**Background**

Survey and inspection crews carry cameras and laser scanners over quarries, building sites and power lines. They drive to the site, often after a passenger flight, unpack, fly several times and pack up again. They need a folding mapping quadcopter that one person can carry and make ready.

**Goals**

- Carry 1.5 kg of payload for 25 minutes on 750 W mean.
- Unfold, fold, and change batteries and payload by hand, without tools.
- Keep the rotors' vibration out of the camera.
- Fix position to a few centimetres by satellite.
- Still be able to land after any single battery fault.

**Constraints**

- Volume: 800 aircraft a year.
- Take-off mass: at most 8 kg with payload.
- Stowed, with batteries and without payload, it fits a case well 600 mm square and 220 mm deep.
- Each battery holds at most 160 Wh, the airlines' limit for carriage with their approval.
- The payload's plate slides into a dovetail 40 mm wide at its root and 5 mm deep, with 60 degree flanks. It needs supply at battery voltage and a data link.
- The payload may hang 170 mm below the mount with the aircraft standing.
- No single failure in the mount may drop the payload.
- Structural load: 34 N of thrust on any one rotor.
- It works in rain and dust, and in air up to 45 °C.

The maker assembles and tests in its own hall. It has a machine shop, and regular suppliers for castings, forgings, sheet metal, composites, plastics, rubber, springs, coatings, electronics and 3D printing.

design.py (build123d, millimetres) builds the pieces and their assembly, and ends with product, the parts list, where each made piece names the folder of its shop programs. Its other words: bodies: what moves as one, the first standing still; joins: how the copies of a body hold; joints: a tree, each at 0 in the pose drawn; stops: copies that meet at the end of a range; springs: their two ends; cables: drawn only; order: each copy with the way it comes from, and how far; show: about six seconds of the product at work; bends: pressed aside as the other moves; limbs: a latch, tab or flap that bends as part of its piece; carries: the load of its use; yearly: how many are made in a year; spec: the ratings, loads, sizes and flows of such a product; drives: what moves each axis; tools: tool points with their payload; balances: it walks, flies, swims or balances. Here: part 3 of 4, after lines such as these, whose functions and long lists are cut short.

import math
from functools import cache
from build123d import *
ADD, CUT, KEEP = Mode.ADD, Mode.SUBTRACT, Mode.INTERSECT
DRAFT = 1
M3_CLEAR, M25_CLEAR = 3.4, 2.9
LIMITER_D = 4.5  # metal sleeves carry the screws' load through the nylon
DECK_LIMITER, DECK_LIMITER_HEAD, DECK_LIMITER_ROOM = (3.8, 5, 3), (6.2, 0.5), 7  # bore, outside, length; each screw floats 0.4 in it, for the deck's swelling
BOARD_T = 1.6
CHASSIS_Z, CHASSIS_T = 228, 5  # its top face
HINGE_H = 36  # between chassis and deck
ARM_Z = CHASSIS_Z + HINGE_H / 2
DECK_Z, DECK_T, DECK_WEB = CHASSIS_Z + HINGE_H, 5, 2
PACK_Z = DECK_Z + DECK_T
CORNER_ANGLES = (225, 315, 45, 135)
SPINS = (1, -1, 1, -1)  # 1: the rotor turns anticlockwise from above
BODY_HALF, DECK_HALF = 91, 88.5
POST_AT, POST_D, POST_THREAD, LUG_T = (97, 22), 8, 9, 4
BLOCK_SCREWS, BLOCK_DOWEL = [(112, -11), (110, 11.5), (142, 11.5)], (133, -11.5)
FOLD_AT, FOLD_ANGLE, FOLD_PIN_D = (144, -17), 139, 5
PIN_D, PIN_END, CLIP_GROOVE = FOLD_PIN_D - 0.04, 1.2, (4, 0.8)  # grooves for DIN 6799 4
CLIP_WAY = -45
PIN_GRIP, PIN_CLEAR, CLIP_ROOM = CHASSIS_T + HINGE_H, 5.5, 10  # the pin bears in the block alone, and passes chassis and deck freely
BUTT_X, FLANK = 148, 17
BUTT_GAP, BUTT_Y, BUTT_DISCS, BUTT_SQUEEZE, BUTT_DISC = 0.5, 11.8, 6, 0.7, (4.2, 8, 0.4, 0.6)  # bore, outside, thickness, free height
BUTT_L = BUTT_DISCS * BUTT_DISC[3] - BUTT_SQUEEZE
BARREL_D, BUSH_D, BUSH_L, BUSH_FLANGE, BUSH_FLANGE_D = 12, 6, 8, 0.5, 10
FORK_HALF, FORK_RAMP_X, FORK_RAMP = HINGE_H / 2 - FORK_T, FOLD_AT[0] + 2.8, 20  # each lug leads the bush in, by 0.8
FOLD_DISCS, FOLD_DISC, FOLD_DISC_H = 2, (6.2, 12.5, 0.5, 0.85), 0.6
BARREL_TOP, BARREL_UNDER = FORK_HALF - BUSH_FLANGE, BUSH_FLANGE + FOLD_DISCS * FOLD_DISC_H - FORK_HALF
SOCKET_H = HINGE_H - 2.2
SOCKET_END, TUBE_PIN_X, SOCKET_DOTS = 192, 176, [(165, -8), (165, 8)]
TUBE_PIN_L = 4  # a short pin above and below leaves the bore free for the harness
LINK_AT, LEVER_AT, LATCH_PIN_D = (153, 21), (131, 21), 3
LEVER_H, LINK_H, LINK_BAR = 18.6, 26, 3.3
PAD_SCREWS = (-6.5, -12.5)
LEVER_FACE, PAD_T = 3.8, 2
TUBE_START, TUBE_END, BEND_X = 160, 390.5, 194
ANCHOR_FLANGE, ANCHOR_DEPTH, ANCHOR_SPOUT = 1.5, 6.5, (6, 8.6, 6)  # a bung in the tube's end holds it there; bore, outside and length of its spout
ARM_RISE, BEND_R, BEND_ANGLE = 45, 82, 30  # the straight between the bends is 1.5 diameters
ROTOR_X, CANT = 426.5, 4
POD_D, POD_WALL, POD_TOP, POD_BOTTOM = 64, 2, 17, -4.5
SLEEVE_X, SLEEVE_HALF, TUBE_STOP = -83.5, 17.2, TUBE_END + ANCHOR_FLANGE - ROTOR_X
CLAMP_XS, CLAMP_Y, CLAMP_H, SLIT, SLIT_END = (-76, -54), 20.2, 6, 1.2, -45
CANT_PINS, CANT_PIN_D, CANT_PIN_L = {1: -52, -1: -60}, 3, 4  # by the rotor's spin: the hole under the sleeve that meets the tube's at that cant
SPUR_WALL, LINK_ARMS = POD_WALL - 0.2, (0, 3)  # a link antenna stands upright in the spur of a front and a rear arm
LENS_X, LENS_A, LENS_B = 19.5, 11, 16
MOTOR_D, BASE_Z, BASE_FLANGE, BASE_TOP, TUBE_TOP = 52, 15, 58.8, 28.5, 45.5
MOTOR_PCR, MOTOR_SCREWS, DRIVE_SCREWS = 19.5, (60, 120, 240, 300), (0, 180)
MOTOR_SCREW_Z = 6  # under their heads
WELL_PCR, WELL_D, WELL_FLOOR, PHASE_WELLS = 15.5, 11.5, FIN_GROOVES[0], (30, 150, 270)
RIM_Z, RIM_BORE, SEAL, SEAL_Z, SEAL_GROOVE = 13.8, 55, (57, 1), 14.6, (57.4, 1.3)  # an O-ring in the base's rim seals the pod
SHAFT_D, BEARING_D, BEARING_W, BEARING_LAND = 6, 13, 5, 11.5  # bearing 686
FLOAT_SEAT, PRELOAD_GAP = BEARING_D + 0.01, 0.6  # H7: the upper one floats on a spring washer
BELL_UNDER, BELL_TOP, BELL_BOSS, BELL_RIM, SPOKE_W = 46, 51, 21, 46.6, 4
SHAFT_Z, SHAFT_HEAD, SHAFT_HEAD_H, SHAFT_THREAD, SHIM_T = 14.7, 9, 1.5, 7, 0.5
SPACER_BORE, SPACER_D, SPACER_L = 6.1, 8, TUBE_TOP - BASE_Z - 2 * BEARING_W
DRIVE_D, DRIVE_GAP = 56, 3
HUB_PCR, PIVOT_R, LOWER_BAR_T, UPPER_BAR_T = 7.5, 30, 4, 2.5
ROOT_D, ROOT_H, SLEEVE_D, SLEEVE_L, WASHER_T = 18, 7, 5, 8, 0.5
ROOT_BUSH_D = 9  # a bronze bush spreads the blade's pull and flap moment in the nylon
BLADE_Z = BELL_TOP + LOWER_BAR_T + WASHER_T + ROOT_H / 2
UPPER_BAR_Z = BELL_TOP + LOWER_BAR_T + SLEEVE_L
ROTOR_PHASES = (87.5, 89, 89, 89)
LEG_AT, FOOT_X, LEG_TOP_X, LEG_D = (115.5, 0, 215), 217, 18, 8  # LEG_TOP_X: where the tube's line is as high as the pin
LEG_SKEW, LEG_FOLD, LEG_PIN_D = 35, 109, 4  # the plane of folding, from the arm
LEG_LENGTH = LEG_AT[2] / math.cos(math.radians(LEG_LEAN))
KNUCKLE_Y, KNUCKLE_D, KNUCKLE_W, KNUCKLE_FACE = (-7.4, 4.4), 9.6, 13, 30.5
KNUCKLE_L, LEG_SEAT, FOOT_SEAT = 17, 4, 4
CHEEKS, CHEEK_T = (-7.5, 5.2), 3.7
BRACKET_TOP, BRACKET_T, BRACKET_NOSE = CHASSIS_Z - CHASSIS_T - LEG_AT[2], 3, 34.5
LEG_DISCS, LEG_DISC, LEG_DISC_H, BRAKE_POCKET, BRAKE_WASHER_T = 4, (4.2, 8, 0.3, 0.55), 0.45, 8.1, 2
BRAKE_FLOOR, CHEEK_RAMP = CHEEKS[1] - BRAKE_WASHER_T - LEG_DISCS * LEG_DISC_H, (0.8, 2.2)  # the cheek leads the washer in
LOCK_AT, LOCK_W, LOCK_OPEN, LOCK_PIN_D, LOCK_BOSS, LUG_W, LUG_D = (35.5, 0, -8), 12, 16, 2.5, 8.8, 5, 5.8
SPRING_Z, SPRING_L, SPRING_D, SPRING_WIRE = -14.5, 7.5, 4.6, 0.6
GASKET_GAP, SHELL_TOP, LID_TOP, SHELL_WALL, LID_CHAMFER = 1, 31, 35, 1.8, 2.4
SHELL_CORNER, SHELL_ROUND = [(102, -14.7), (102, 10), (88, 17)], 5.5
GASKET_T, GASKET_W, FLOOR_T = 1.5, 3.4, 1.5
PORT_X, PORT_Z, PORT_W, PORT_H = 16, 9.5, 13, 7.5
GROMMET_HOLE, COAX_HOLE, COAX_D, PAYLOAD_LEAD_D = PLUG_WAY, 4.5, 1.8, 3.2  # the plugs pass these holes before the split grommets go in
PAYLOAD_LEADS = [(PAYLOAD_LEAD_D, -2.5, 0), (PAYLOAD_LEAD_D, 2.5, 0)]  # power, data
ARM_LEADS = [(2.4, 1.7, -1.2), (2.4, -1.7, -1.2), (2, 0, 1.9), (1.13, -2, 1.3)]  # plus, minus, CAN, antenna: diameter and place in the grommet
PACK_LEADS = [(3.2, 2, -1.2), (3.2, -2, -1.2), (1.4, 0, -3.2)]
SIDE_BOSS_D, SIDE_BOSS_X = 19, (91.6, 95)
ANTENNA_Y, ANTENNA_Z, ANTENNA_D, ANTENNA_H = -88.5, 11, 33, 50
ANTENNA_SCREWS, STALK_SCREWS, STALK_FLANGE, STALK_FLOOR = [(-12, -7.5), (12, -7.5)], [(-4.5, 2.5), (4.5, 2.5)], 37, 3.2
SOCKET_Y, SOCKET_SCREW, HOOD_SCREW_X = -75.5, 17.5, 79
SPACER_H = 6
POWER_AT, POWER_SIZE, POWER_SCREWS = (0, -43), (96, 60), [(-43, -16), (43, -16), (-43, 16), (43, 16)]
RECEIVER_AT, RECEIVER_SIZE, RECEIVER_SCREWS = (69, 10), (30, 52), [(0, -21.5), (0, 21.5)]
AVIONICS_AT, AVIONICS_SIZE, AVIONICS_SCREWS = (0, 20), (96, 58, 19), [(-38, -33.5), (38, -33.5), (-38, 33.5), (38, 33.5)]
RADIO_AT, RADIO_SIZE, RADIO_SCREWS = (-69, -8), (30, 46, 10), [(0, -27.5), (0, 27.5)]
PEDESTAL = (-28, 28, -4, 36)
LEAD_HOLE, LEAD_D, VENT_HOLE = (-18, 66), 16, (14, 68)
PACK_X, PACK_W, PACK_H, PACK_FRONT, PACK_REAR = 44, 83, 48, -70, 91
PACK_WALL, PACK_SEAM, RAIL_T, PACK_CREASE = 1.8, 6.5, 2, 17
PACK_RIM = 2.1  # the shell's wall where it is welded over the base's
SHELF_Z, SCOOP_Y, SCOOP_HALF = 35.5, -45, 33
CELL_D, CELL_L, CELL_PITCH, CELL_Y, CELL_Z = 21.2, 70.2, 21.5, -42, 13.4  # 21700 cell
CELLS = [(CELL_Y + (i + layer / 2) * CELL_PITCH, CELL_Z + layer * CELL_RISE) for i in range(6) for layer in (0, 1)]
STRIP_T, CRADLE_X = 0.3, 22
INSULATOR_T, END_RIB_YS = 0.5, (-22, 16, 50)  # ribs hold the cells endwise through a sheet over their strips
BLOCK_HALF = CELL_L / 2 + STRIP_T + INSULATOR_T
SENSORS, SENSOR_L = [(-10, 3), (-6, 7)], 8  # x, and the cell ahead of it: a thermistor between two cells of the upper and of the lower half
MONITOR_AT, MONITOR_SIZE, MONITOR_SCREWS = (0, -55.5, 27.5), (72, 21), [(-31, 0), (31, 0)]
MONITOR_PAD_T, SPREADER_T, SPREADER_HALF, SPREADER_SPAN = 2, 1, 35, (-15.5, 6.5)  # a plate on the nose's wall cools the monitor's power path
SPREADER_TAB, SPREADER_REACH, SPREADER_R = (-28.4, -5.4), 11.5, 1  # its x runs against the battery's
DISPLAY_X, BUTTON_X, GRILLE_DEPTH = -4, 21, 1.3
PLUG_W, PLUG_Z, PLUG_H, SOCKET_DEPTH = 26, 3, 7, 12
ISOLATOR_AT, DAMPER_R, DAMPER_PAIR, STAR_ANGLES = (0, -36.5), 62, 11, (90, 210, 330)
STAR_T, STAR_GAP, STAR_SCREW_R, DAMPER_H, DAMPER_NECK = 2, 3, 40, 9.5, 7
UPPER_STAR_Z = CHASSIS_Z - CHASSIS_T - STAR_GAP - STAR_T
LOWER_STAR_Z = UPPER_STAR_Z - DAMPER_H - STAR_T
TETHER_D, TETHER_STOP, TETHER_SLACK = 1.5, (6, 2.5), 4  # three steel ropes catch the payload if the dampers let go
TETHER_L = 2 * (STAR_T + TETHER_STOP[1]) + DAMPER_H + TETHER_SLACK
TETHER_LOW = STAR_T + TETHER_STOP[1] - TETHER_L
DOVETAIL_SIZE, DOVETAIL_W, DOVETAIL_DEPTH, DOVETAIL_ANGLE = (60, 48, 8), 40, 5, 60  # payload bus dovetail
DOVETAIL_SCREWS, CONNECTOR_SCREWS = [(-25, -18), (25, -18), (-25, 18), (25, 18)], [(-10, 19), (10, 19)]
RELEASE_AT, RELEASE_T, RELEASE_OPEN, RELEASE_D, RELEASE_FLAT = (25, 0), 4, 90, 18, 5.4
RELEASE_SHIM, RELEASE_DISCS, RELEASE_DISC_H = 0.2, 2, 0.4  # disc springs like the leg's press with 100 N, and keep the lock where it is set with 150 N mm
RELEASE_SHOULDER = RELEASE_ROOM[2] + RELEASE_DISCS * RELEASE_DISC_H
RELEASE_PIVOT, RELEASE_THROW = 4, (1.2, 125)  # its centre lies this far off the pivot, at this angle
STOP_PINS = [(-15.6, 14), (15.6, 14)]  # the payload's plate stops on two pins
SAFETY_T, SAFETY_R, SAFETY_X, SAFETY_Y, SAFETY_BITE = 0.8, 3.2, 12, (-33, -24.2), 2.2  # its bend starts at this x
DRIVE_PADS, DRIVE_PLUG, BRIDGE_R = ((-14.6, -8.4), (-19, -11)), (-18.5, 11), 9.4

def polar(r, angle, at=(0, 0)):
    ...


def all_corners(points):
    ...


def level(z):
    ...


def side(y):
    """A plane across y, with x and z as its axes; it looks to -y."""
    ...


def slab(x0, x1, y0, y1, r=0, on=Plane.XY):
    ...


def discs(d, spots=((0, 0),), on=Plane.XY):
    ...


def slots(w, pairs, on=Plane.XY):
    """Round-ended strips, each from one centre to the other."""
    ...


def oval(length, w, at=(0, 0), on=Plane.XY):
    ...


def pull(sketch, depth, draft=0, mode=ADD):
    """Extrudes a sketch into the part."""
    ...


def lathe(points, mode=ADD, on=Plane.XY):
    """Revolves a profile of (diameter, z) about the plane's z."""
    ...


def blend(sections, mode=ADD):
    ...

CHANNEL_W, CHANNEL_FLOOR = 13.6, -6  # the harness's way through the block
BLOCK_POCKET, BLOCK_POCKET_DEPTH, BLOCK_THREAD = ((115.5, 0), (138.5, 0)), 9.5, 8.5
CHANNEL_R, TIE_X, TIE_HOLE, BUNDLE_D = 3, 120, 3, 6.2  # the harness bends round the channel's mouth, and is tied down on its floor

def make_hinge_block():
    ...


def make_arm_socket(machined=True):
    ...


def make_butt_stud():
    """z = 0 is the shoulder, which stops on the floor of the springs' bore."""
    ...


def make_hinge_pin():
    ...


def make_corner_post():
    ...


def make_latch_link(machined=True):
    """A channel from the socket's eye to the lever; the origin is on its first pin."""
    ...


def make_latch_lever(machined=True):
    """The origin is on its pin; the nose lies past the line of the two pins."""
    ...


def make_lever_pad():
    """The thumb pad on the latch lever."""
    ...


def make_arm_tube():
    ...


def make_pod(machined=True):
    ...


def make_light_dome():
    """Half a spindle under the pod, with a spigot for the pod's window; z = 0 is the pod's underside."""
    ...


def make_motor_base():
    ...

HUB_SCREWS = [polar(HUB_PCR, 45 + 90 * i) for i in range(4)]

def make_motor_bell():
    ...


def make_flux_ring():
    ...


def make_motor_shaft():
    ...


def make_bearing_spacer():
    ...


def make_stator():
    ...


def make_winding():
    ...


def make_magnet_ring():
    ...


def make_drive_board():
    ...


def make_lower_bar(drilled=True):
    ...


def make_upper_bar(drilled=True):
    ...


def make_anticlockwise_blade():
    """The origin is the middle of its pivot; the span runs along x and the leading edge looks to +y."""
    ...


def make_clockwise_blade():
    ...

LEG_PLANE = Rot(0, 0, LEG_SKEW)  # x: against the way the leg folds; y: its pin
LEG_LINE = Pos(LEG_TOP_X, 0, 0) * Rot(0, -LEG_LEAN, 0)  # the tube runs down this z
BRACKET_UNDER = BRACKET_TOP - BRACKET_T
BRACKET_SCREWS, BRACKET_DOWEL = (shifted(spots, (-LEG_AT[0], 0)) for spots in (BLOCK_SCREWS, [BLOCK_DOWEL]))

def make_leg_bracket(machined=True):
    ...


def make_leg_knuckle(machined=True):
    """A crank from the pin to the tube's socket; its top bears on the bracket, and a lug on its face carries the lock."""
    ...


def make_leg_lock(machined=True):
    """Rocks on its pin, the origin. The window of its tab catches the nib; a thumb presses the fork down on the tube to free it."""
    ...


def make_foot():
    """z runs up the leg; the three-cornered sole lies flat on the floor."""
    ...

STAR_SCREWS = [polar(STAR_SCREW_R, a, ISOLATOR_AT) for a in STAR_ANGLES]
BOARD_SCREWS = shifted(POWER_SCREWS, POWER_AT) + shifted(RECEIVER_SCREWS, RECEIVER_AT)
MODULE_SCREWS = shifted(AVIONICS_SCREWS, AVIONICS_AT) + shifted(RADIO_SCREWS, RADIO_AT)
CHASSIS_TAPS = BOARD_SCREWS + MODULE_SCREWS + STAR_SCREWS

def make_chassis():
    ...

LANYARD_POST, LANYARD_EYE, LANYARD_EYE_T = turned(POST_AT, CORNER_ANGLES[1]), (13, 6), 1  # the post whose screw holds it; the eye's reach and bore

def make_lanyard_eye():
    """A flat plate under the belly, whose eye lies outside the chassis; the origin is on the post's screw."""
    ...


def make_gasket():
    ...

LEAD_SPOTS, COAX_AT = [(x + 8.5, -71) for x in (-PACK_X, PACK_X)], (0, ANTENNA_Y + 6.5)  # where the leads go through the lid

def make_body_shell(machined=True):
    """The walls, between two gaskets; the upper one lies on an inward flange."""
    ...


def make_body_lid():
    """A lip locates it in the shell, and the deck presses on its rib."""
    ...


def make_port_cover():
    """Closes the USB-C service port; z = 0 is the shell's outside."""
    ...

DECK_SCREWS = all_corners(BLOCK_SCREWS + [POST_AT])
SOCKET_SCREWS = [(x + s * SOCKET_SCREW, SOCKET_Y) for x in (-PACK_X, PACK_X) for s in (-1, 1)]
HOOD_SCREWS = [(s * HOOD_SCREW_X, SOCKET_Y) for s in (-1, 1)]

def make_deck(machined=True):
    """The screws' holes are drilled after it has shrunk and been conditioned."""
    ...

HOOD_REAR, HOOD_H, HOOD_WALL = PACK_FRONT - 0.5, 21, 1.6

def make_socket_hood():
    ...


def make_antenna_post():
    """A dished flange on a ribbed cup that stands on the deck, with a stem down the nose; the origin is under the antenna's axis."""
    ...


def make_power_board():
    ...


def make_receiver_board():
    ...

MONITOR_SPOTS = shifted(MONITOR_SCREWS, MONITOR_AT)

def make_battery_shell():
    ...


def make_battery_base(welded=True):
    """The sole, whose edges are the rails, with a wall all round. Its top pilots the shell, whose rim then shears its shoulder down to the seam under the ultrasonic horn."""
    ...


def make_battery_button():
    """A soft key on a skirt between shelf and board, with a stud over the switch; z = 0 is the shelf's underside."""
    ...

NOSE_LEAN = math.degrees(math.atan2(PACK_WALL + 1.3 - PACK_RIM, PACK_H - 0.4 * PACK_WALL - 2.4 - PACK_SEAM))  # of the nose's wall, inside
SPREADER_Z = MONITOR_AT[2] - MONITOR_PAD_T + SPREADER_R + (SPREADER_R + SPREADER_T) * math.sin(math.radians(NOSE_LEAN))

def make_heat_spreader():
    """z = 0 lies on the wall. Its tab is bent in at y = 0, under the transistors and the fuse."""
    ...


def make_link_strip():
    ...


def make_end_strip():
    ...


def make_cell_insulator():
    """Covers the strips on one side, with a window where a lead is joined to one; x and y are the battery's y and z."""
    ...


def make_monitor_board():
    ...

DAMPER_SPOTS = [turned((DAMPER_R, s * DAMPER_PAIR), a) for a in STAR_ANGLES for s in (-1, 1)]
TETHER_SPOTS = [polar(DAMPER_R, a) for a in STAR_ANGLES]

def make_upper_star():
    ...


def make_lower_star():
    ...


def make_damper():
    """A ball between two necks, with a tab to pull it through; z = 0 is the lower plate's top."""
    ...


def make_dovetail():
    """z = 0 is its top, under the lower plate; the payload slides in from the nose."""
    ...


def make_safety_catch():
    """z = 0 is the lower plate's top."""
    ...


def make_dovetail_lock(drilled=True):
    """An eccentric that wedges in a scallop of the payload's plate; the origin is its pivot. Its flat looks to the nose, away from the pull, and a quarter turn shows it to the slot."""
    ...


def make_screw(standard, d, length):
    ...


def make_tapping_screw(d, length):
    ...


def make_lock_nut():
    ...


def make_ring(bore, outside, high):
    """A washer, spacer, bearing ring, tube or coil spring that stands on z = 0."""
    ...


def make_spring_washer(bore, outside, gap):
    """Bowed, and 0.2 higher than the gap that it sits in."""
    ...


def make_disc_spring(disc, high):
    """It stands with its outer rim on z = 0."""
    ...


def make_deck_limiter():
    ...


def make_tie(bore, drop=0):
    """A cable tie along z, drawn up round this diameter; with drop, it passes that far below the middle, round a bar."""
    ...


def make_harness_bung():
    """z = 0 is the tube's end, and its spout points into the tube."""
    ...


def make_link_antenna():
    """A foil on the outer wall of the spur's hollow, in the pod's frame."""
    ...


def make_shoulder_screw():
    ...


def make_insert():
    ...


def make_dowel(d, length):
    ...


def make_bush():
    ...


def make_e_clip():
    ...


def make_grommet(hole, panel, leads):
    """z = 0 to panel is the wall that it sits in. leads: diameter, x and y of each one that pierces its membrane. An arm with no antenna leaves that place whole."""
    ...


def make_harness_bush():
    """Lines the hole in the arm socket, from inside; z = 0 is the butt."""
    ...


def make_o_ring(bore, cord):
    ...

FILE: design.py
def make_hole_plug():
    with BuildPart() as plug:
        lathe([(0, -3), (6.2, -3), (6.2, 0), (10, 0), (9, 1), (3, 1), (3, 0.5), (0, 0.5)])
    return plug.part


def make_pad(size):
    with BuildPart() as pad:
        pull(slab(-size[0] / 2, size[0] / 2, -size[1] / 2, size[1] / 2, 1), size[2])
    return pad.part


def make_module(size, screws):
    """A cased unit with screw ears, 0.5 clear of the face that they stand on."""
    with BuildPart() as module:
        pull(slab(-size[0] / 2, size[0] / 2, -size[1] / 2, size[1] / 2, 3, level(0.5)), size[2])
        pull(slots(7, [((x, y), (x, y - math.copysign(6, y))) for x, y in screws]), 2)
        pull(slots(2, [((x, 4 - size[1] / 2), (x, size[1] / 2 - 4)) for x in range(-10, 11, 5)], level(size[2] + 0.5)), -1.5, mode=CUT)
        pull(discs(M3_CLEAR, screws), 2, mode=CUT)
    return module.part


def make_antenna():
    with BuildPart() as antenna:
        lathe([(0, 0), (ANTENNA_D + 0.6, 0), (ANTENNA_D, ANTENNA_H, 1.2), (0, ANTENNA_H)])
        pull(discs(2.5, ANTENNA_SCREWS), 5.5, mode=CUT)
    return antenna.part


BLADE_XS, GUIDE_XS = (-7.5, -4.5, -1.5, 1.5, 4.5, 7.5), (-10.8, 10.8)  # two blades each for CAN, minus and plus


def contact_sections(x, sizes):
    """A blade, a guide or the slot for one, along y; sizes: distance from the mating face, width, height."""
    return [slab(x - w / 2, x + w / 2, PLUG_Z + (PLUG_H - h) / 2, PLUG_Z + (PLUG_H + h) / 2, on=side(HOOD_REAR + y)) for y, w, h in sizes]


def make_battery_socket():
    """In the battery's nose, with its live contacts sunk in funnelled slots. The guides fit closer than the blades, and take the side load."""
    with BuildPart() as socket:
        pull(slab(-PLUG_W / 2, PLUG_W / 2, HOOD_REAR, PACK_FRONT + SOCKET_DEPTH, on=level(PLUG_Z)), PLUG_H)
        pull(slab(-PLUG_W / 2 - 2, PLUG_W / 2 + 2, PACK_FRONT + 3.9, PACK_FRONT + 6, on=level(RAIL_T)), PLUG_H + 1)
        for x in BLADE_XS:
            blend(contact_sections(x, ((0, 2.2, 6), (1, 1.4, 5.2), (8, 1.4, 5.2))), CUT)
        for x in GUIDE_XS:
            blend(contact_sections(x, ((0, 3.2, 6), (1, 2.2, 5), (11, 2.2, 5))), CUT)
    return socket.part


def make_battery_plug():
    """On the deck, in the battery's frame. Two tapered guides stand beyond the six blades, and its leads are moulded in underneath."""
    with BuildPart() as plug:
        pull(slab(-PLUG_W / 2, PLUG_W / 2, -80, HOOD_REAR), 11)
        pull(slots(5.4, [((-SOCKET_SCREW, SOCKET_Y), (SOCKET_SCREW, SOCKET_Y))]), 2)
        for x in BLADE_XS:
            blend(contact_sections(x, ((0, 1, 4.6), (6, 1, 4.6), (7, 0.4, 3.6))))
        for x in GUIDE_XS:
            blend(contact_sections(x, ((0, 2, 4.6), (7.5, 2, 4.6), (10.5, 0.8, 2.4))))
        pull(discs(2.4, [(-SOCKET_SCREW, SOCKET_Y), (SOCKET_SCREW, SOCKET_Y)]), 2, mode=CUT)
    return plug.part


def make_usb_outlet():
    with BuildPart() as outlet:
        pull(slab(-6, 6, PACK_REAR - 5, PACK_REAR, on=level(PLUG_Z)), PLUG_H)
        pull(slab(-16, 16, PACK_REAR - 13, PACK_REAR - 3.9, on=level(RAIL_T)), 10)
        pull(oval(8.4, 2.6, (0, PLUG_Z + PLUG_H / 2), side(PACK_REAR)), 6.5, mode=CUT)  # USB-C receptacle
    return outlet.part


def make_display():
    """z = 0 is the shelf's underside."""
    with BuildPart() as display:
        pull(slab(-15, 15, -5.5, 5.5), -1.5)
        pull(slab(-11.9, 11.9, -3.4, 3.4, 1), PACK_WALL - 0.4)
    return display.part


def make_cell():
    with BuildPart() as cell:
        lathe([(0, -CELL_L / 2), (CELL_D, -CELL_L / 2, 0.6), (CELL_D, CELL_L / 2 - 0.4, 0.6), (11, CELL_L / 2 - 0.4), (11, CELL_L / 2), (0, CELL_L / 2)])
    return cell.part


def make_cell_sensor():
    """A bead in its bed of thermal glue, along z; the origin is midway between two cells."""
    with BuildPart() as sensor:
        extrude(slab(-2.4, 2.4, 3.5, 7) - discs(CELL_D + 0.06, [(s * CELL_PITCH / 2, 0) for s in (-1, 1)]), SENSOR_L / 2, both=True)
    return sensor.part


def make_payload_connector():
    """Hangs at the rear end of the dovetail's slot; z = 0 is the slot's floor."""
    with BuildPart() as connector:
        pull(slab(-14, 14, 15, 24), -2)
        pull(slab(-7, 7, 13, 28, 1), -4.8)
        pull(discs(2.7, CONNECTOR_SCREWS), -2, mode=CUT)
    return connector.part


# ---------------------------------------------------------------- places

FLIP = Rot(180, 0, 0)
CORNERS = [Rot(0, 0, angle) for angle in CORNER_ANGLES]
HINGES = [corner * Pos(0, 0, ARM_Z) for corner in CORNERS]
LINKS = [hinge * Pos(*LINK_AT) for hinge in HINGES]
LEVERS = [hinge * Pos(*LEVER_AT) for hinge in HINGES]
PADS = [lever * Pos(0, LEVER_FACE, 0) * Rot(-90, 0, 0) for lever in LEVERS]
PODS = [hinge * Pos(ROTOR_X, 0, ARM_RISE) * Rot(spin * CANT, 0, 0) for hinge, spin in zip(HINGES, SPINS)]
ROTORS = [pod * Rot(0, 0, phase) for pod, phase in zip(PODS, ROTOR_PHASES)]
PIVOTS = [rotor * Rot(0, 0, angle) * Pos(PIVOT_R, 0, BLADE_Z) for rotor in ROTORS for angle in (0, 180)]
BEARINGS = [pod * Pos(0, 0, z) for pod in PODS for z in (BASE_Z, TUBE_TOP - BEARING_W)]
DRIVES = [pod * Pos(0, 0, BASE_Z - DRIVE_GAP - BOARD_T) for pod in PODS]
HIPS = [corner * Pos(*LEG_AT) for corner in CORNERS]
SHINS = [hip * LEG_LINE for hip in HIPS]
LOCKS = [hip * Pos(*LOCK_AT) for hip in HIPS]
CHASSIS, BELLY, DECK, DECK_TOP = (Pos(0, 0, z) for z in (CHASSIS_Z, CHASSIS_Z - CHASSIS_T, DECK_Z, PACK_Z))
PACKS = [Pos(x, 0, PACK_Z) for x in (-PACK_X, PACK_X)]
SHELVES = [pack * Pos(0, MONITOR_AT[1], SHELF_Z - PACK_WALL) for pack in PACKS]
STALK = DECK_TOP * Pos(0, ANTENNA_Y)
UPPER_STAR, LOWER_STAR = (Pos(*ISOLATOR_AT, z) for z in (UPPER_STAR_Z, LOWER_STAR_Z))
RELEASE = LOWER_STAR * Pos(*RELEASE_AT, -DOVETAIL_SIZE[2])
POWER, RECEIVER = (CHASSIS * Pos(*at, SPACER_H) for at in (POWER_AT, RECEIVER_AT))
NOSE_FACE = CHASSIS * Pos(PORT_X, -BODY_HALF + 0.15, PORT_Z) * Rot(90 - DRAFT, 0, 0)
ALONG_X, ALONG_Y = Rot(0, 90, 0), Rot(-90, 0, 0)
STRIP_PLANE = Location(Plane.YZ)
LEG_TUBE_L = LEG_LENGTH - FOOT_SEAT - LEG_SEAT
PINS = [hinge * Pos(*FOLD_AT, PIN_GRIP / 2 - HINGE_H / 2 - CHASSIS_T) for hinge in HINGES]
FOLD_SEATS = [hinge * Pos(*FOLD_AT, BUSH_FLANGE - FORK_HALF) for hinge in HINGES]
BUSHES = [hinge * Pos(*FOLD_AT) * turn * Pos(0, 0, BARREL_TOP) for hinge in HINGES for turn in (Location(), FLIP)]
BUNGS = [pod * Pos(TUBE_END - ROTOR_X, 0, 0) * Location(Plane.YZ) for pod in PODS]
BRAKE_SEATS = [hip * LEG_PLANE * Pos(0, BRAKE_FLOOR, 0) * ALONG_Y for hip in HIPS]
SPREADERS = [pack * Pos(0, PACK_FRONT + PACK_RIM + (SPREADER_Z - PACK_SEAM) * math.tan(math.radians(NOSE_LEAN)), SPREADER_Z) * Rot(90 - NOSE_LEAN, 0, 0) * Rot(0, 180, 0) for pack in PACKS]
SENSOR_SPOTS = [(x, CELLS[i][0] + CELL_PITCH / 2, CELLS[i][1]) for x, i in SENSORS]
BUTT_SEATS = [hinge * Pos(BUTT_X - BUTT_L, BUTT_Y) * ALONG_X for hinge in HINGES]
FOIL = Pos(15, SHELL_WALL - BODY_HALF + 0.3, HINGE_H / 2) * Rot(-90 - DRAFT, 0, 0)  # inside the wall


def places(frames, spots, z=0, turn=Location()):
    return [frame * Pos(*spot[:2], z) * turn for frame in frames for spot in spots]


def copies(piece, locations):
    return [location * piece for location in locations]


def in_series(seats, count, high, first=0):
    """Disc springs on each seat, every second one upside down; with first = 1 the stack stands on an inner rim."""
    return [seat * (Pos(0, 0, (i + 1) * high) * FLIP if (i + first) % 2 else Pos(0, 0, i * high)) for seat in seats for i in range(count)]


def strip_places(starts):
    """starts: the first pair of cells under each strip, and the side that it lies on."""
    return [pack * Pos(s * CELL_L / 2 - STRIP_T * (s < 0), CELL_Y + i * CELL_PITCH, CELL_Z) * STRIP_PLANE for pack in PACKS for i, s in starts]


if __name__ == "__main__":
    O = [(0, 0)]
    assembly = Compound(children=[
        CHASSIS * make_chassis(),  # Chassis-1
        *copies(make_gasket(), [CHASSIS, CHASSIS * Pos(0, 0, SHELL_TOP)]),  # Gasket
        CHASSIS * make_body_shell(),  # Body shell-1
        CHASSIS * make_body_lid(),  # Body lid-1
        NOSE_FACE * make_port_cover(),  # Port cover-1
        DECK * make_deck(),  # Deck-1
        DECK_TOP * make_socket_hood(),  # Socket hood-1
        STALK * make_antenna_post(),  # Antenna post-1
        STALK * Pos(0, 0, ANTENNA_Z) * make_antenna(),  # Positioning antenna-1
        *copies(make_hole_plug(), [DECK * Rot(0, 0, a) * Pos(SIDE_BOSS_X[1] - 0.15, 0, 0) * ALONG_X for a in (0, 180)]),  # Hole plug
        *copies(make_battery_plug(), PACKS),  # Battery plug
        *copies(make_tapping_screw(2.2, 6.5), places([DECK_TOP], SOCKET_SCREWS + HOOD_SCREWS, 2)),  # Deck fitting screw
        *copies(make_tapping_screw(2.2, 8), places([STALK], STALK_SCREWS, STALK_FLOOR)),  # Antenna post screw
        *copies(make_screw("ISO4762", 2.5, 6), places([STALK], ANTENNA_SCREWS, ANTENNA_Z - 1.8, FLIP)),  # Antenna screw
        *copies(make_screw("ISO7380", 3, 10), places([DECK], DECK_SCREWS, DECK_LIMITER[2])),  # Deck screw
        *copies(make_deck_limiter(), places([DECK], DECK_SCREWS)),  # Deck limiter
        *copies(make_corner_post(), places([CHASSIS], all_corners([POST_AT]), LUG_T)),  # Corner post
        BELLY * Pos(*LANYARD_POST, -LANYARD_EYE_T) * make_lanyard_eye(),  # Lanyard eye-1
        *copies(make_screw("ISO7380", 3, 14), [BELLY * Pos(*at, -LANYARD_EYE_T * (at == LANYARD_POST)) * FLIP for at in all_corners([POST_AT])]),  # Post screw
        *copies(make_grommet(GROMMET_HOLE, SHELL_WALL, [(d, -z, y) for d, y, z in ARM_LEADS]), [hinge * Pos(SHELL_CORNER[0][0] - SHELL_WALL - 0.3, 0, 0) * Rot(0, 90 - DRAFT, 0) for hinge in HINGES]),  # Arm grommet
        *copies(make_grommet(GROMMET_HOLE, SHELL_WALL, PACK_LEADS), places([CHASSIS], LEAD_SPOTS, LID_TOP - SHELL_WALL)),  # Battery grommet
        CHASSIS * Pos(*COAX_AT, LID_TOP - SHELL_WALL) * make_grommet(COAX_HOLE, SHELL_WALL, [(COAX_D, 0, 0)]),  # Antenna grommet-1
        CHASSIS * Pos(*LEAD_HOLE, -CHASSIS_T) * make_grommet(LEAD_D, FLOOR_T, PAYLOAD_LEADS),  # Payload grommet-1
        CHASSIS * Pos(*VENT_HOLE, FLOOR_T - CHASSIS_T) * make_ring(0, 9, 0.4),  # Pressure vent-1

        POWER * make_power_board(),  # Power board-1
        RECEIVER * make_receiver_board(),  # Receiver board-1
        *copies(make_ring(3.2, 6, SPACER_H), places([CHASSIS], BOARD_SCREWS)),  # Board spacer
        *copies(make_screw("ISO7380", 3, 12), places([CHASSIS], BOARD_SCREWS, SPACER_H + BOARD_T)),  # Board screw
        CHASSIS * Pos(0, (PEDESTAL[2] + PEDESTAL[3]) / 2) * make_pad((PEDESTAL[1] - PEDESTAL[0] - 2, PEDESTAL[3] - PEDESTAL[2] - 2, 0.6)),  # Avionics pad-1

        CHASSIS * Pos(*AVIONICS_AT) * make_module(AVIONICS_SIZE, AVIONICS_SCREWS),  # Avionics module-1
        CHASSIS * Pos(*RADIO_AT) * make_module(RADIO_SIZE, RADIO_SCREWS),  # Radio-1
        *copies(make_screw("ISO7380", 3, 6), places([CHASSIS], MODULE_SCREWS, 2)),  # Module screw
        *copies(make_link_antenna(), [PODS[k] for k in LINK_ARMS]),  # Link antenna
        CHASSIS * Rot(0, 0, 180) * FOIL * make_pad((60, 14, 0.4)),  # Cellular antenna-1

        *copies(make_hinge_block(), HINGES),  # Hinge block
        *copies(make_dowel(3, 14), places(HINGES, [BLOCK_DOWEL], -HINGE_H / 2 - CHASSIS_T - 3)),  # Block dowel
        *copies(make_disc_spring(BUTT_DISC, BUTT_L / BUTT_DISCS), in_series(BUTT_SEATS, BUTT_DISCS, BUTT_L / BUTT_DISCS)),  # Butt spring
        *copies(make_butt_stud(), BUTT_SEATS),  # Butt stud
        *copies(make_tie(BUNDLE_D, BUNDLE_D / 2 + CHANNEL_FLOOR + HINGE_H / 2 - BLOCK_POCKET_DEPTH), places(HINGES, [(TIE_X, 0)], CHANNEL_FLOOR + BUNDLE_D / 2, STRIP_PLANE)),  # Harness tie
        *copies(make_hinge_pin(), PINS),  # Hinge pin
        *copies(make_e_clip(), [pin * Pos(0, 0, s * (PIN_GRIP + CLIP_GROOVE[1]) / 2 - 0.35) * Rot(0, 0, 180 + CLIP_WAY) for pin in PINS for s in (1, -1)]),  # Pin clip
        *copies(make_arm_socket(), HINGES),  # Arm socket
        *copies(make_bush(), BUSHES),  # Hinge bush
        *copies(make_disc_spring(FOLD_DISC, FOLD_DISC_H), in_series(FOLD_SEATS, FOLD_DISCS, FOLD_DISC_H, 1)),  # Fold spring
        *copies(make_harness_bush(), places(HINGES, [(BUTT_X, 0)], 0, ALONG_X)),  # Harness bush
        *copies(make_arm_tube(), HINGES),  # Arm tube
        *copies(make_ring(1.8, 3, TUBE_PIN_L), [hinge * turn * Pos(TUBE_PIN_X, 0, SOCKET_H / 2 - TUBE_PIN_L) for hinge in HINGES for turn in (Location(), FLIP)]),  # Tube pin
        *copies(make_harness_bung(), BUNGS),  # Harness bung
        *copies(make_tie(ANCHOR_SPOUT[1]), places(BUNGS, O, -ANCHOR_DEPTH - ANCHOR_SPOUT[2] / 2)),  # Bung tie
        *copies(make_latch_link(), LINKS),  # Latch link
        *copies(make_latch_lever(), LEVERS),  # Latch lever
        *copies(make_dowel(LATCH_PIN_D, LINK_H), places(LINKS, O, -LINK_H / 2)),  # Link pin
        *copies(make_dowel(LATCH_PIN_D, LINK_H), places(LEVERS, O, -LINK_H / 2)),  # Lever pin
        *copies(make_lever_pad(), PADS),  # Lever pad
        *copies(make_tapping_screw(2.2, 6.5), places(PADS, [(x, 0) for x in PAD_SCREWS], PAD_T)),  # Pad screw

        *copies(make_pod(), PODS),  # Pod
        *copies(make_insert(), places(PODS, [(x, CLAMP_Y) for x in CLAMP_XS], -CLAMP_H, FLIP)),  # Clamp insert
        *copies(make_screw("ISO4762", 2.5, 12), places(PODS, [(x, CLAMP_Y) for x in CLAMP_XS], CLAMP_H)),  # Clamp screw
        *copies(make_ring(1.8, CANT_PIN_D, CANT_PIN_L), [pod * Pos(CANT_PINS[spin], 0, -SLEEVE_HALF) for pod, spin in zip(PODS, SPINS)]),  # Cant pin
        *copies(make_light_dome(), places(PODS, [(LENS_X, 0)], POD_BOTTOM)),  # Light dome
        *copies(make_motor_base(), PODS),  # Motor base
        *copies(make_o_ring(*SEAL), places(PODS, O, SEAL_Z + SEAL_GROOVE[1] / 2)),  # Pod seal
        *copies(make_screw("ISO4762", 3, 16), places(PODS, [polar(MOTOR_PCR, a) for a in MOTOR_SCREWS], MOTOR_SCREW_Z, FLIP)),  # Motor screw
        *copies(make_ring(3.2, LIMITER_D, BASE_Z - MOTOR_SCREW_Z), places(PODS, [polar(MOTOR_PCR, a) for a in MOTOR_SCREWS], MOTOR_SCREW_Z)),  # Motor limiter
        *copies(make_drive_board(), DRIVES),  # Drive board
        *copies(make_ring(3.2, 6, DRIVE_GAP), places(DRIVES, [polar(MOTOR_PCR, a) for a in DRIVE_SCREWS], BOARD_T)),  # Drive spacer
        *copies(make_screw("ISO7380", 3, 10), places(DRIVES, [polar(MOTOR_PCR, a) for a in DRIVE_SCREWS], 0, FLIP)),  # Drive screw
        *copies(make_pad((6, 14, DRIVE_GAP)), [drive * Rot(0, 0, a) * Pos(BRIDGE_R, 0, BOARD_T) for drive in DRIVES for a in PHASE_WELLS]),  # Drive pad
        *copies(make_ring(1.8, 3, 13), places(PODS, [polar(WELL_PCR, a) for a in PHASE_WELLS], BASE_Z)),  # Lead bush
        *copies(make_stator(), PODS),  # Stator
        *copies(make_winding(), PODS),  # Winding
        *copies(make_ring(8.6, BEARING_D, BEARING_W), BEARINGS),  # Bearing outer ring
        *copies(make_ring(SHAFT_D, 8.2, BEARING_W), BEARINGS),  # Bearing inner ring
        *copies(make_spring_washer(10.6, BEARING_D - 0.2, PRELOAD_GAP), places(PODS, O, TUBE_TOP - BEARING_W - PRELOAD_GAP)),  # Preload washer
        *copies(make_motor_shaft(), ROTORS),  # Motor shaft
        *copies(make_motor_bell(), ROTORS),  # Motor bell
        *copies(make_flux_ring(), ROTORS),  # Flux ring
        *copies(make_magnet_ring(), ROTORS),  # Magnet ring
        *copies(make_bearing_spacer(), places(ROTORS, O, BASE_Z + BEARING_W)),  # Bearing spacer
        *copies(make_ring(SPACER_BORE, SPACER_D, SHIM_T), [rotor * Pos(0, 0, z) for rotor in ROTORS for z in (TUBE_TOP, BASE_Z - SHIM_T)]),  # Shaft shim
        *copies(make_ring(3.2, 9, 0.8), places(ROTORS, O, BASE_Z - SHIM_T - 0.8)),  # Shaft washer
        *copies(make_screw("ISO7380", 3, 6), places(ROTORS, O, BASE_Z - SHIM_T - 0.8, FLIP)),  # Shaft screw

        *copies(make_lower_bar(), places(ROTORS, O, BELL_TOP)),  # Lower hub bar
        *copies(make_screw("ISO7380", 3, 8), places(ROTORS, HUB_SCREWS, BELL_TOP + LOWER_BAR_T)),  # Hub screw
        *copies(make_upper_bar(), places(ROTORS, O, UPPER_BAR_Z)),  # Upper hub bar
        *copies(make_ring(3.2, SLEEVE_D, SLEEVE_L), places(PIVOTS, O, -ROOT_H / 2 - WASHER_T)),  # Blade sleeve
        *copies(make_ring(SLEEVE_D + 0.3, 10, WASHER_T), places(PIVOTS, O, -ROOT_H / 2 - WASHER_T)),  # Blade washer
        *copies(make_spring_washer(SLEEVE_D + 0.3, 10, SLEEVE_L - WASHER_T - ROOT_H), places(PIVOTS, O, UPPER_BAR_Z - BLADE_Z, FLIP)),  # Blade spring
        *copies(make_screw("ISO7380", 3, 20), places(PIVOTS, O, UPPER_BAR_Z + UPPER_BAR_T - BLADE_Z)),  # Blade screw
        *copies(make_lock_nut(), places(PIVOTS, O, BELL_TOP - BLADE_Z, FLIP)),  # Blade nut
        *copies(make_anticlockwise_blade(), PIVOTS[0:2] + PIVOTS[4:6]),  # Anticlockwise blade
        *copies(make_clockwise_blade(), PIVOTS[2:4] + PIVOTS[6:8]),  # Clockwise blade
        *copies(make_ring(SLEEVE_D + 0.04, ROOT_BUSH_D, ROOT_H), places(PIVOTS, O, -ROOT_H / 2)),  # Blade bush

        *copies(make_leg_bracket(), HIPS),  # Leg bracket
        *copies(make_screw("ISO7380", 3, 14), places(HIPS, BRACKET_SCREWS, BRACKET_UNDER, FLIP)),  # Bracket screw
        *copies(make_ring(3.2, LIMITER_D, BRACKET_T), places(HIPS, BRACKET_SCREWS, BRACKET_UNDER)),  # Bracket limiter
        *copies(make_dowel(LEG_PIN_D, 20), [hip * LEG_PLANE * Pos(0, sum(CHEEKS) / 2 - 10, 0) * ALONG_Y for hip in HIPS]),  # Leg pin
        *copies(make_disc_spring(LEG_DISC, LEG_DISC_H), in_series(BRAKE_SEATS, LEG_DISCS, LEG_DISC_H)),  # Leg brake ring
        *copies(make_ring(LEG_DISC[0], BRAKE_POCKET, BRAKE_WASHER_T), places(BRAKE_SEATS, O, LEG_DISCS * LEG_DISC_H)),  # Leg brake washer
        *copies(make_leg_knuckle(), HIPS),  # Leg knuckle
        *copies(make_ring(LEG_D - 2, LEG_D, LEG_TUBE_L), places(SHINS, O, FOOT_SEAT - LEG_LENGTH)),  # Leg tube
        *copies(make_foot(), places(SHINS, O, -LEG_LENGTH)),  # Foot
        *copies(make_leg_lock(), LOCKS),  # Leg lock
        *copies(make_dowel(LOCK_PIN_D, LOCK_W), [lock * Pos(0, -LOCK_W / 2, 0) * ALONG_Y for lock in LOCKS]),  # Lock pin
        *copies(make_ring(SPRING_D - 2 * SPRING_WIRE, SPRING_D, SPRING_L), places(HIPS, [(KNUCKLE_FACE, 0)], SPRING_Z, ALONG_X)),  # Lock spring

        *copies(make_battery_base(), PACKS),  # Battery base
        *copies(make_battery_shell(), PACKS),  # Battery shell
        *copies(make_cell(), [pack * Pos(0, y, z) * Rot(0, 90 if i // 2 % 2 else -90, 0) for pack in PACKS for i, (y, z) in enumerate(CELLS)]),  # Cell
        *copies(make_link_strip(), strip_places(((0, 1), (1, -1), (2, 1), (3, -1), (4, 1)))),  # Link strip
        *copies(make_end_strip(), strip_places(((0, -1), (5, -1)))),  # End strip
        *copies(make_cell_insulator(), places(PACKS, [(-BLOCK_HALF, 0), (BLOCK_HALF - INSULATOR_T, 0)], 0, STRIP_PLANE)),  # Cell insulator
        *copies(make_monitor_board(), [pack * Pos(*MONITOR_AT) for pack in PACKS]),  # Monitor board
        *copies(make_tapping_screw(2.2, 6.5), places(PACKS, MONITOR_SPOTS, MONITOR_AT[2], FLIP)),  # Monitor screw
        *copies(make_pad((22, 11, MONITOR_PAD_T)), places(PACKS, [(-sum(SPREADER_TAB) / 2, MONITOR_AT[1] - 4)], MONITOR_AT[2] - MONITOR_PAD_T)),  # Monitor pad
        *copies(make_heat_spreader(), SPREADERS),  # Heat spreader
        *copies(make_cell_sensor(), [pack * Pos(*spot) * STRIP_PLANE for pack in PACKS for spot in SENSOR_SPOTS]),  # Cell sensor
        *copies(make_display(), places(SHELVES, [(DISPLAY_X, 0)])),  # Display
        *copies(make_battery_button(), places(SHELVES, [(BUTTON_X, 0)])),  # Battery button
        *copies(make_battery_socket(), PACKS),  # Battery socket
        *copies(make_usb_outlet(), PACKS),  # USB outlet

        *copies(make_ring(3.2, 6, STAR_GAP), places([BELLY], STAR_SCREWS, -STAR_GAP)),  # Isolator spacer
        *copies(make_screw("ISO7380", 3, 10), places([BELLY], STAR_SCREWS, -STAR_GAP - STAR_T, FLIP)),  # Isolator screw
        UPPER_STAR * make_upper_star(),  # Upper isolator plate-1
        *copies(make_damper(), places([LOWER_STAR], DAMPER_SPOTS, STAR_T)),  # Damper
        LOWER_STAR * make_lower_star(),  # Lower isolator plate-1
        *copies(make_ring(0, TETHER_D, TETHER_L), places([UPPER_STAR], TETHER_SPOTS, TETHER_LOW)),  # Safety tether
        *copies(make_ring(TETHER_D, *TETHER_STOP), [place for z in (STAR_T, TETHER_LOW) for place in places([UPPER_STAR], TETHER_SPOTS, z)]),  # Tether stop
        LOWER_STAR * make_dovetail(),  # Dovetail-1
        *copies(make_screw("ISO7380", 3, 8), [LOWER_STAR * Pos(*at, STAR_T + SAFETY_T * (at == DOVETAIL_SCREWS[0])) for at in DOVETAIL_SCREWS]),  # Dovetail screw
        LOWER_STAR * Pos(0, 0, STAR_T) * make_safety_catch(),  # Safety catch-1
        RELEASE * make_dovetail_lock(),  # Dovetail lock-1
        RELEASE * Pos(0, 0, -RELEASE_DISCS * RELEASE_DISC_H) * FLIP * make_shoulder_screw(),  # Lock screw-1
        RELEASE * Pos(0, 0, RELEASE_T) * make_ring(RELEASE_PIVOT + 0.1, 8, RELEASE_SHIM),  # Lock shim-1
        *copies(make_disc_spring(LEG_DISC, RELEASE_DISC_H), in_series([RELEASE * FLIP], RELEASE_DISCS, RELEASE_DISC_H, 1)),  # Lock brake ring
        *copies(make_dowel(3, DOVETAIL_SIZE[2]), places([LOWER_STAR], STOP_PINS, -DOVETAIL_SIZE[2])),  # Payload stop
        LOWER_STAR * Pos(0, 0, DOVETAIL_DEPTH - DOVETAIL_SIZE[2]) * make_payload_connector(),  # Payload connector-1
        *copies(make_screw("ISO7380", 2.5, 5), places([LOWER_STAR], CONNECTOR_SCREWS, DOVETAIL_DEPTH - DOVETAIL_SIZE[2] - 2, FLIP)),  # Connector screw
    ])


# ---------------------------------------------------------------- the product

def point(frame, *at):
    return [round(v, 3) for v in (frame * Pos(*at)).position]


def way(frame, *direction):
    return [round(v, 5) for v in ((frame * Pos(*direction)).position - frame.position).normalized()]


def of(k, *names):
    """The copies that belong to corner or battery k; (name, n) where it has n of them."""
    pairs = [name if isinstance(name, tuple) else (name, 1) for name in names]
    return [f"{name}-{k * n + i + 1}" for name, n in pairs for i in range(n)]


def every(name, count):
    return of(0, (name, count))


def put(names, frame=Location(), direction=(0, 0, 1), travel=30):
    return {"put": [names] if isinstance(names, str) else names, "from": way(frame, *direction), "travel": travel}


def steer(name, frame, *moves):
    return {"put": [name], "path": [[round(v * math.hypot(*move), 3) for v in way(frame, *move)] for move in moves]}


def made(name, material, finish, **more):
    return {name: {"folder": name.lower().replace(" ", "_"), "material": material, "finish": finish, **more}}


def bought(name, what, finish=None, material=None, grams=None, **more):
    details = {"finish": finish, "material": material, "grams": grams}
    return {name: {"bought": what, **{key: value for key, value in details.items() if value}, **more}}


def threads(d, spots, z0, z1, male=False):
    return [{"male": male, "d": d, "pitch": {2.5: 0.45, 3: 0.5, 4: 0.7}[d], "from": [*spot, z0], "to": [*spot, z1]} for spot in spots]


UP, DOWN, OUT, ACROSS = (0, 0, 1), (0, 0, -1), (1, 0, 0), (0, 1, 0)
NYLON, ALLOY, CASTING = "PA6-GF30", "aluminium 6061-T6", "aluminium A380"
BLACK, GREY, PAINTED, ANODISED, DARK_STEEL = "#1d1d1f plastic", "#3c3c3e plastic", "#161618 paint", "black anodised", "blackened steel"
MOTOR = "frameless outrunner 4510, 18 slots 24 poles, 420 rpm/V, 25 V 500 W"
SPRING_STEEL, LEG_DISC_NAME = "stainless spring steel 301", "disc spring DIN 2093 B 8 x 4.2 x 0.3, free height 0.55, 75 N at 0.45 mm, 100 N at 0.4 mm"
FOUR, TWO = range(4), range(2)

PIECES = {
    **made("Chassis", ALLOY, ANODISED, threads=threads(3, CHASSIS_TAPS, 0, -CHASSIS_T)),
    **made("Gasket", "foam", "black rubber"),  # closed-cell EPDM, self-adhesive underneath
    **made("Body shell", "PC-ABS V0", BLACK),
    **made("Body lid", "PC-ABS V0", BLACK),
    **made("Port cover", "TPE", "black rubber"),
    **made("Deck", NYLON, BLACK),
    **made("Socket hood", "PC-ABS V0", BLACK),
    **made("Antenna post", NYLON, BLACK),
    **made("Corner post", ALLOY, ANODISED),
    **made("Lanyard eye", "stainless steel 304", "stainless steel"),
    **made("Power board", "FR4", "green"),
    **made("Receiver board", "FR4", "green"),
    **made("Hinge block", ALLOY, ANODISED),
    **made("Hinge pin", "stainless steel 420", "stainless steel"),
    **made("Butt stud", "stainless steel 303", "stainless steel"),
    **made("Arm socket", CASTING, PAINTED),
    **made("Arm tube", ALLOY, ANODISED),
    **made("Latch link", NYLON, BLACK),
    **made("Latch lever", NYLON, BLACK),
    **made("Lever pad", NYLON, BLACK),
    **made("Pod", NYLON, BLACK),
    **made("Light dome", "PC", "white plastic"),
    **made("Motor base", ALLOY, ANODISED),
    **made("Drive board", "FR4", "green"),
    **made("Motor shaft", "stainless steel 420", "stainless steel"),
    **made("Bearing spacer", "stainless steel 303", "stainless steel"),
    **made("Motor bell", ALLOY, ANODISED),
    **made("Flux ring", "mild steel S235", PAINTED),
    **made("Lower hub bar", ALLOY, ANODISED),
    **made("Upper hub bar", ALLOY, ANODISED),
    **made("Anticlockwise blade", NYLON, GREY),
    **made("Clockwise blade", NYLON, GREY),
    **made("Leg bracket", NYLON, BLACK),
    **made("Leg knuckle", CASTING, PAINTED),
    **made("Foot", "rubber NBR", "black rubber"),
    **made("Leg lock", NYLON, BLACK),
    **made("Lock spring", "stainless steel 304", "stainless steel"),
    **made("Battery base", "PC-ABS V0", BLACK),
    **made("Battery shell", "PC-ABS V0", BLACK),
    **made("Battery button", "silicone", "black rubber"),
    **made("Link strip", "copper", "copper"),
    **made("End strip", "copper", "copper"),
    **made("Cell insulator", "PC V0", BLACK),  # self-adhesive
    **made("Monitor board", "FR4", "green"),
    **made("Heat spreader", "aluminium 5052-H32", "aluminium"),
    **made("Upper isolator plate", ALLOY, ANODISED),
    **made("Lower isolator plate", ALLOY, ANODISED),
    **made("Damper", "silicone", "black rubber"),
    **made("Dovetail", ALLOY, ANODISED),
    **made("Dovetail lock", ALLOY, "red anodised"),
    **made("Safety catch", SPRING_STEEL, DARK_STEEL, flexible=True),

    **bought("Positioning antenna", "helix GNSS antenna L1/L2, active, 3.3 V", BLACK, "ABS", 25, threads=threads(2.5, ANTENNA_SCREWS, 0, 5.5)),
    **bought("Hole plug", "rubber plug for a 6 mm hole", "black rubber", "rubber EPDM", 0.2),
    **bought("Battery socket", "six-way blade battery socket with guide slots and leads, 30 V 60 A", BLACK, "PA6-GF30 V0", 7),
    **bought("Battery plug", "six-way blade battery plug with guides and moulded-in leads to an XT60, 30 V 60 A", BLACK, "PA6-GF30 V0", 7),
    **bought("Arm grommet", "split membrane grommet, EPDM, groove 12 x 1.8", "black rubber", "rubber EPDM", 0.6),
    **bought("Battery grommet", "split membrane grommet, EPDM, groove 12 x 1.8", "black rubber", "rubber EPDM", 0.6),
    **bought("Antenna grommet", "split membrane grommet, EPDM, groove 4.5 x 1.8", "black rubber", "rubber EPDM"),
    **bought("Payload grommet", "split membrane grommet, EPDM, groove 16 x 1.5", "black rubber", "rubber EPDM", 0.9),
    **bought("Pressure vent", "self-adhesive membrane vent, 9 mm", "white plastic", "PET", 0.1),
    **bought("Avionics module", "flight controller with mission computer and cellular modem, 5 V 8 W", "aluminium", ALLOY, 188),
    **bought("Avionics pad", "thermal gap pad 54 x 38 x 0.6", "grey rubber", "silicone", 3),
    **bought("Radio", "2.4 GHz data link module, 12 V 3 W", "aluminium", ALLOY, 32),
    **bought("Link antenna", "self-adhesive foil dipole 28 x 8, 2.4 GHz", BLACK, "PET", 0.3),
    **bought("Cellular antenna", "self-adhesive foil antenna, LTE", BLACK, "PET", 1.5),

    **bought("Deck limiter", "knurled compression limiter M3, 3.8 x 5 x 3, with a 6.2 head, brass", "brass", "brass C360", 0.25),
    **bought("Motor limiter", "knurled compression limiter M3, 3.2 x 4.5 x 9, aluminium", "aluminium", ALLOY, 0.2),
    **bought("Bracket limiter", "knurled compression limiter M3, 3.2 x 4.5 x 3, brass", "brass", "brass C360", 0.2),
    **bought("Board spacer", "aluminium round spacer M3 x 6, plain, outside 6", "aluminium", ALLOY, 0.3),
    **bought("Drive spacer", "aluminium round spacer M3 x 3, plain, outside 6", "aluminium", ALLOY, 0.2),
    **bought("Isolator spacer", "aluminium round spacer M3 x 3, plain, outside 6", "aluminium", ALLOY, 0.2),
    **bought("Drive pad", "thermal gap pad 14 x 6 x 3", "grey rubber", "silicone", 0.7),
    **bought("Lead bush", "silicone sleeve 1.8 x 3 x 13", "black rubber", "silicone"),
    **bought("Hinge bush", "flanged plain bush 5 x 6 x 8, flange 10 x 0.5, plastic", GREY, "acetal (POM)", 0.13),
    **bought("Fold spring", "disc spring DIN 2093 B 12.5 x 6.2 x 0.5, free height 0.85, 280 N at 0.6 mm", DARK_STEEL, SPRING_STEEL, flexible=True),
    **bought("Butt spring", "disc spring DIN 2093 A 8 x 4.2 x 0.4, free height 0.6, 150 N at 0.48 mm", DARK_STEEL, SPRING_STEEL, flexible=True),
    **bought("Harness tie", "cable tie 2.5 x 100, nylon", BLACK, "PA6", 0.2, flexible=True),
    **bought("Bung tie", "cable tie 2.5 x 100, nylon", BLACK, "PA6", 0.2, flexible=True),
    **bought("Harness bung", "split rubber cable entry plug with spout, for a 28 mm bore and 6 mm of cable, EPDM", "black rubber", "rubber EPDM", 2.3),
    **bought("Harness bush", "flanged rubber cable bush 12 x 14.7 x 5, EPDM", "black rubber", "rubber EPDM", 0.5),
    **bought("Tube pin", "slotted spring pin ISO 8752 3 x 4, stainless", DARK_STEEL, SPRING_STEEL, 0.14),
    **bought("Cant pin", "slotted spring pin ISO 8752 3 x 4, stainless", DARK_STEEL, SPRING_STEEL, 0.14),
    **bought("Pod seal", "ORING 57x1"),
    **bought("Stator", MOTOR, "steel", "electrical steel M270-35A", 53),
    **bought("Winding", MOTOR, "copper", "copper", 42),
    **bought("Magnet ring", MOTOR, "nickel", "steel C45", 21),
    **bought("Bearing outer ring", "BEARING 686"),
    **bought("Bearing inner ring", "BEARING 686"),
    **bought("Preload washer", "bowed spring washer 10.6 x 12.8 x 0.2, free height 1.4, 12 N at 0.6 mm", DARK_STEEL, SPRING_STEEL, flexible=True),
    **bought("Shaft shim", "shim ring 6 x 8 x 0.5, stainless", "stainless steel", "stainless steel 304", 0.1),
    **bought("Shaft washer", "large washer ISO 7093 M3, 3.2 x 9 x 0.8, stainless", "stainless steel", "stainless steel 304", 0.4),
    **bought("Blade sleeve", "round spacer M3 x 8, plain, outside 5, stainless", "stainless steel", "stainless steel 304", 0.7),
    **bought("Blade washer", "ptfe washer 5.3 x 10 x 0.5", GREY, "PTFE", 0.1),
    **bought("Blade spring", "bowed spring washer 5.3 x 10 x 0.2, free height 1, 15 N at 0.5 mm", DARK_STEEL, SPRING_STEEL, flexible=True),
    **bought("Blade bush", "plain bronze bush 5 x 9 x 7", "bronze", "phosphor bronze", 2.7),
    **bought("Leg brake ring", LEG_DISC_NAME, DARK_STEEL, SPRING_STEEL, flexible=True),
    **bought("Leg brake washer", "plastic thrust washer 4.2 x 8 x 2", GREY, "acetal (POM)", 0.1),
    **bought("Leg tube", "carbon-fibre tube 8 x 6", "#4a4a4c plastic", "carbon fibre", 7),
    **bought("Cell", "lithium-ion cell 21700, 3.6 V 3.65 Ah 35 A", "#3d7a5a plastic", "steel DC01", 69),  # drawn without its wrap and the insulating ring round its plus pole
    **bought("Cell sensor", "NTC thermistor 10k on leads, bedded in thermal glue", "white plastic", "silicone", 0.2),
    **bought("Monitor pad", "thermal gap pad 22 x 11 x 2, insulating", "grey rubber", "silicone", 1.3),
    **bought("Display", "OLED display module 0.9 inch, 3.3 V", "#0a0c10 plastic", "glass", 2),
    **bought("USB outlet", "USB-C power outlet module, 25 V in, 60 W", BLACK, "PA6-GF30 V0", 9),
    **bought("Payload connector", "payload bus connector, 40 ways, 25 V 5 A", BLACK, "PA6-GF30 V0", 4),
    **bought("Safety tether", "stainless wire rope 1.5 mm, 7 x 7, cut to length", "stainless steel", "stainless steel 316", 0.22, flexible=True),
    **bought("Tether stop", "swage stop for 1.5 mm wire rope, 6 x 2.5, copper", "copper", "copper", 0.6),
    **bought("Lock screw", "slotted shoulder screw DIN 923 M3 x 5, stainless", DARK_STEEL, "stainless steel 304", 1.2, threads=threads(3, [(0, 0)], -RELEASE_SHOULDER, -RELEASE_SHOULDER - 4.5, True)),
    **bought("Lock shim", "shim ring DIN 988 4 x 8 x 0.2, stainless", "stainless steel", "stainless steel 304", 0.06),
    **bought("Lock brake ring", LEG_DISC_NAME, DARK_STEEL, SPRING_STEEL, flexible=True),
    **bought("Clamp insert", "INSERT M2.5x4"),
}
# The screws are blackened stainless. Each machine screw has a locking patch, which also seals the tapped holes through the chassis.
for names, size in ((["Deck fitting screw", "Monitor screw", "Pad screw"], "TAPPING 2.2x6.5"), (["Antenna post screw"], "TAPPING 2.2x8"), (["Antenna screw"], "ISO4762 M2.5x6"),
                    (["Clamp screw"], "ISO4762 M2.5x12"), (["Connector screw"], "ISO7380 M2.5x5"), (["Motor screw"], "ISO4762 M3x16"), (["Module screw", "Shaft screw"], "ISO7380 M3x6"),
                    (["Hub screw", "Dovetail screw"], "ISO7380 M3x8"), (["Deck screw", "Drive screw", "Isolator screw"], "ISO7380 M3x10"), (["Board screw"], "ISO7380 M3x12"),
                    (["Post screw", "Bracket screw"], "ISO7380 M3x14"), (["Blade screw"], "ISO7380 M3x20"), (["Blade nut"], "ISO10511 M3"),
                    (["Block dowel"], "ISO2338 3x14"), (["Pin clip"], "DIN6799 4"), (["Payload stop"], "ISO2338 3x8"),
                    # grooves and knurls are not drawn
                    (["Link pin", "Lever pin"], "centre-grooved pin ISO 8742 3 x 26"), (["Leg pin"], "hinge pin 4 x 20, knurled at one end"), (["Lock pin"], "centre-grooved pin ISO 8742 2.5 x 12")):
    for name in names:
        PIECES.update(bought(name, size, "stainless steel" if name == "Pad screw" else DARK_STEEL, "stainless steel 304"))

SIDES = ("right", "left")  # of the batteries, as the aircraft flies
BLADES = [name for k in FOUR for name in of(k // 2, ("Anticlockwise blade" if SPINS[k] > 0 else "Clockwise blade", 2))]
BODIES = {"frame": ["Chassis-1"], "dovetail lock": ["Dovetail lock-1"]}
JOINS = [["Pressure vent-1", "Chassis-1", "glue"], ["Avionics pad-1", "Chassis-1", "glue"], ["Port cover-1", "Body shell-1", "snap"]]
JOINS += [[name, "Body shell-1", "glue"] for name in ("Cellular antenna-1", "Gasket-2")] + [["Gasket-1", "Chassis-1", "glue"]]
JOINS += [[name, "Deck-1", "press"] for name in every("Hole plug", 2) + every("Deck limiter", 16)] + [[name, "Dovetail-1", "press"] for name in every("Payload stop", 2)]
TETHERS, TETHER_STOPS = every("Safety tether", 3), every("Tether stop", 6)
JOINS += [[stop, rope, "crimp"] for stop, rope in zip(TETHER_STOPS, TETHERS * 2)]
FOILS = {k: [name] for k, name in zip(LINK_ARMS, every("Link antenna", 2))}
JOINTS, STOPS, SPRINGS, LIMBS, MOTORS, BENDS = [], [], [], [], [], []


def hinge(name, on, moves, frame, axis, span=None, stops=(), **more):
    JOINTS.append({"name": name, "type": "hinge", "on": on, "moves": moves, "at": point(frame, 0, 0, 0), "axis": way(frame, *axis), **({"range": span} if span else {}), **more})
    STOPS.extend({"joint": name, "at": at, "between": pair} for at, pair in zip(span or (), stops))
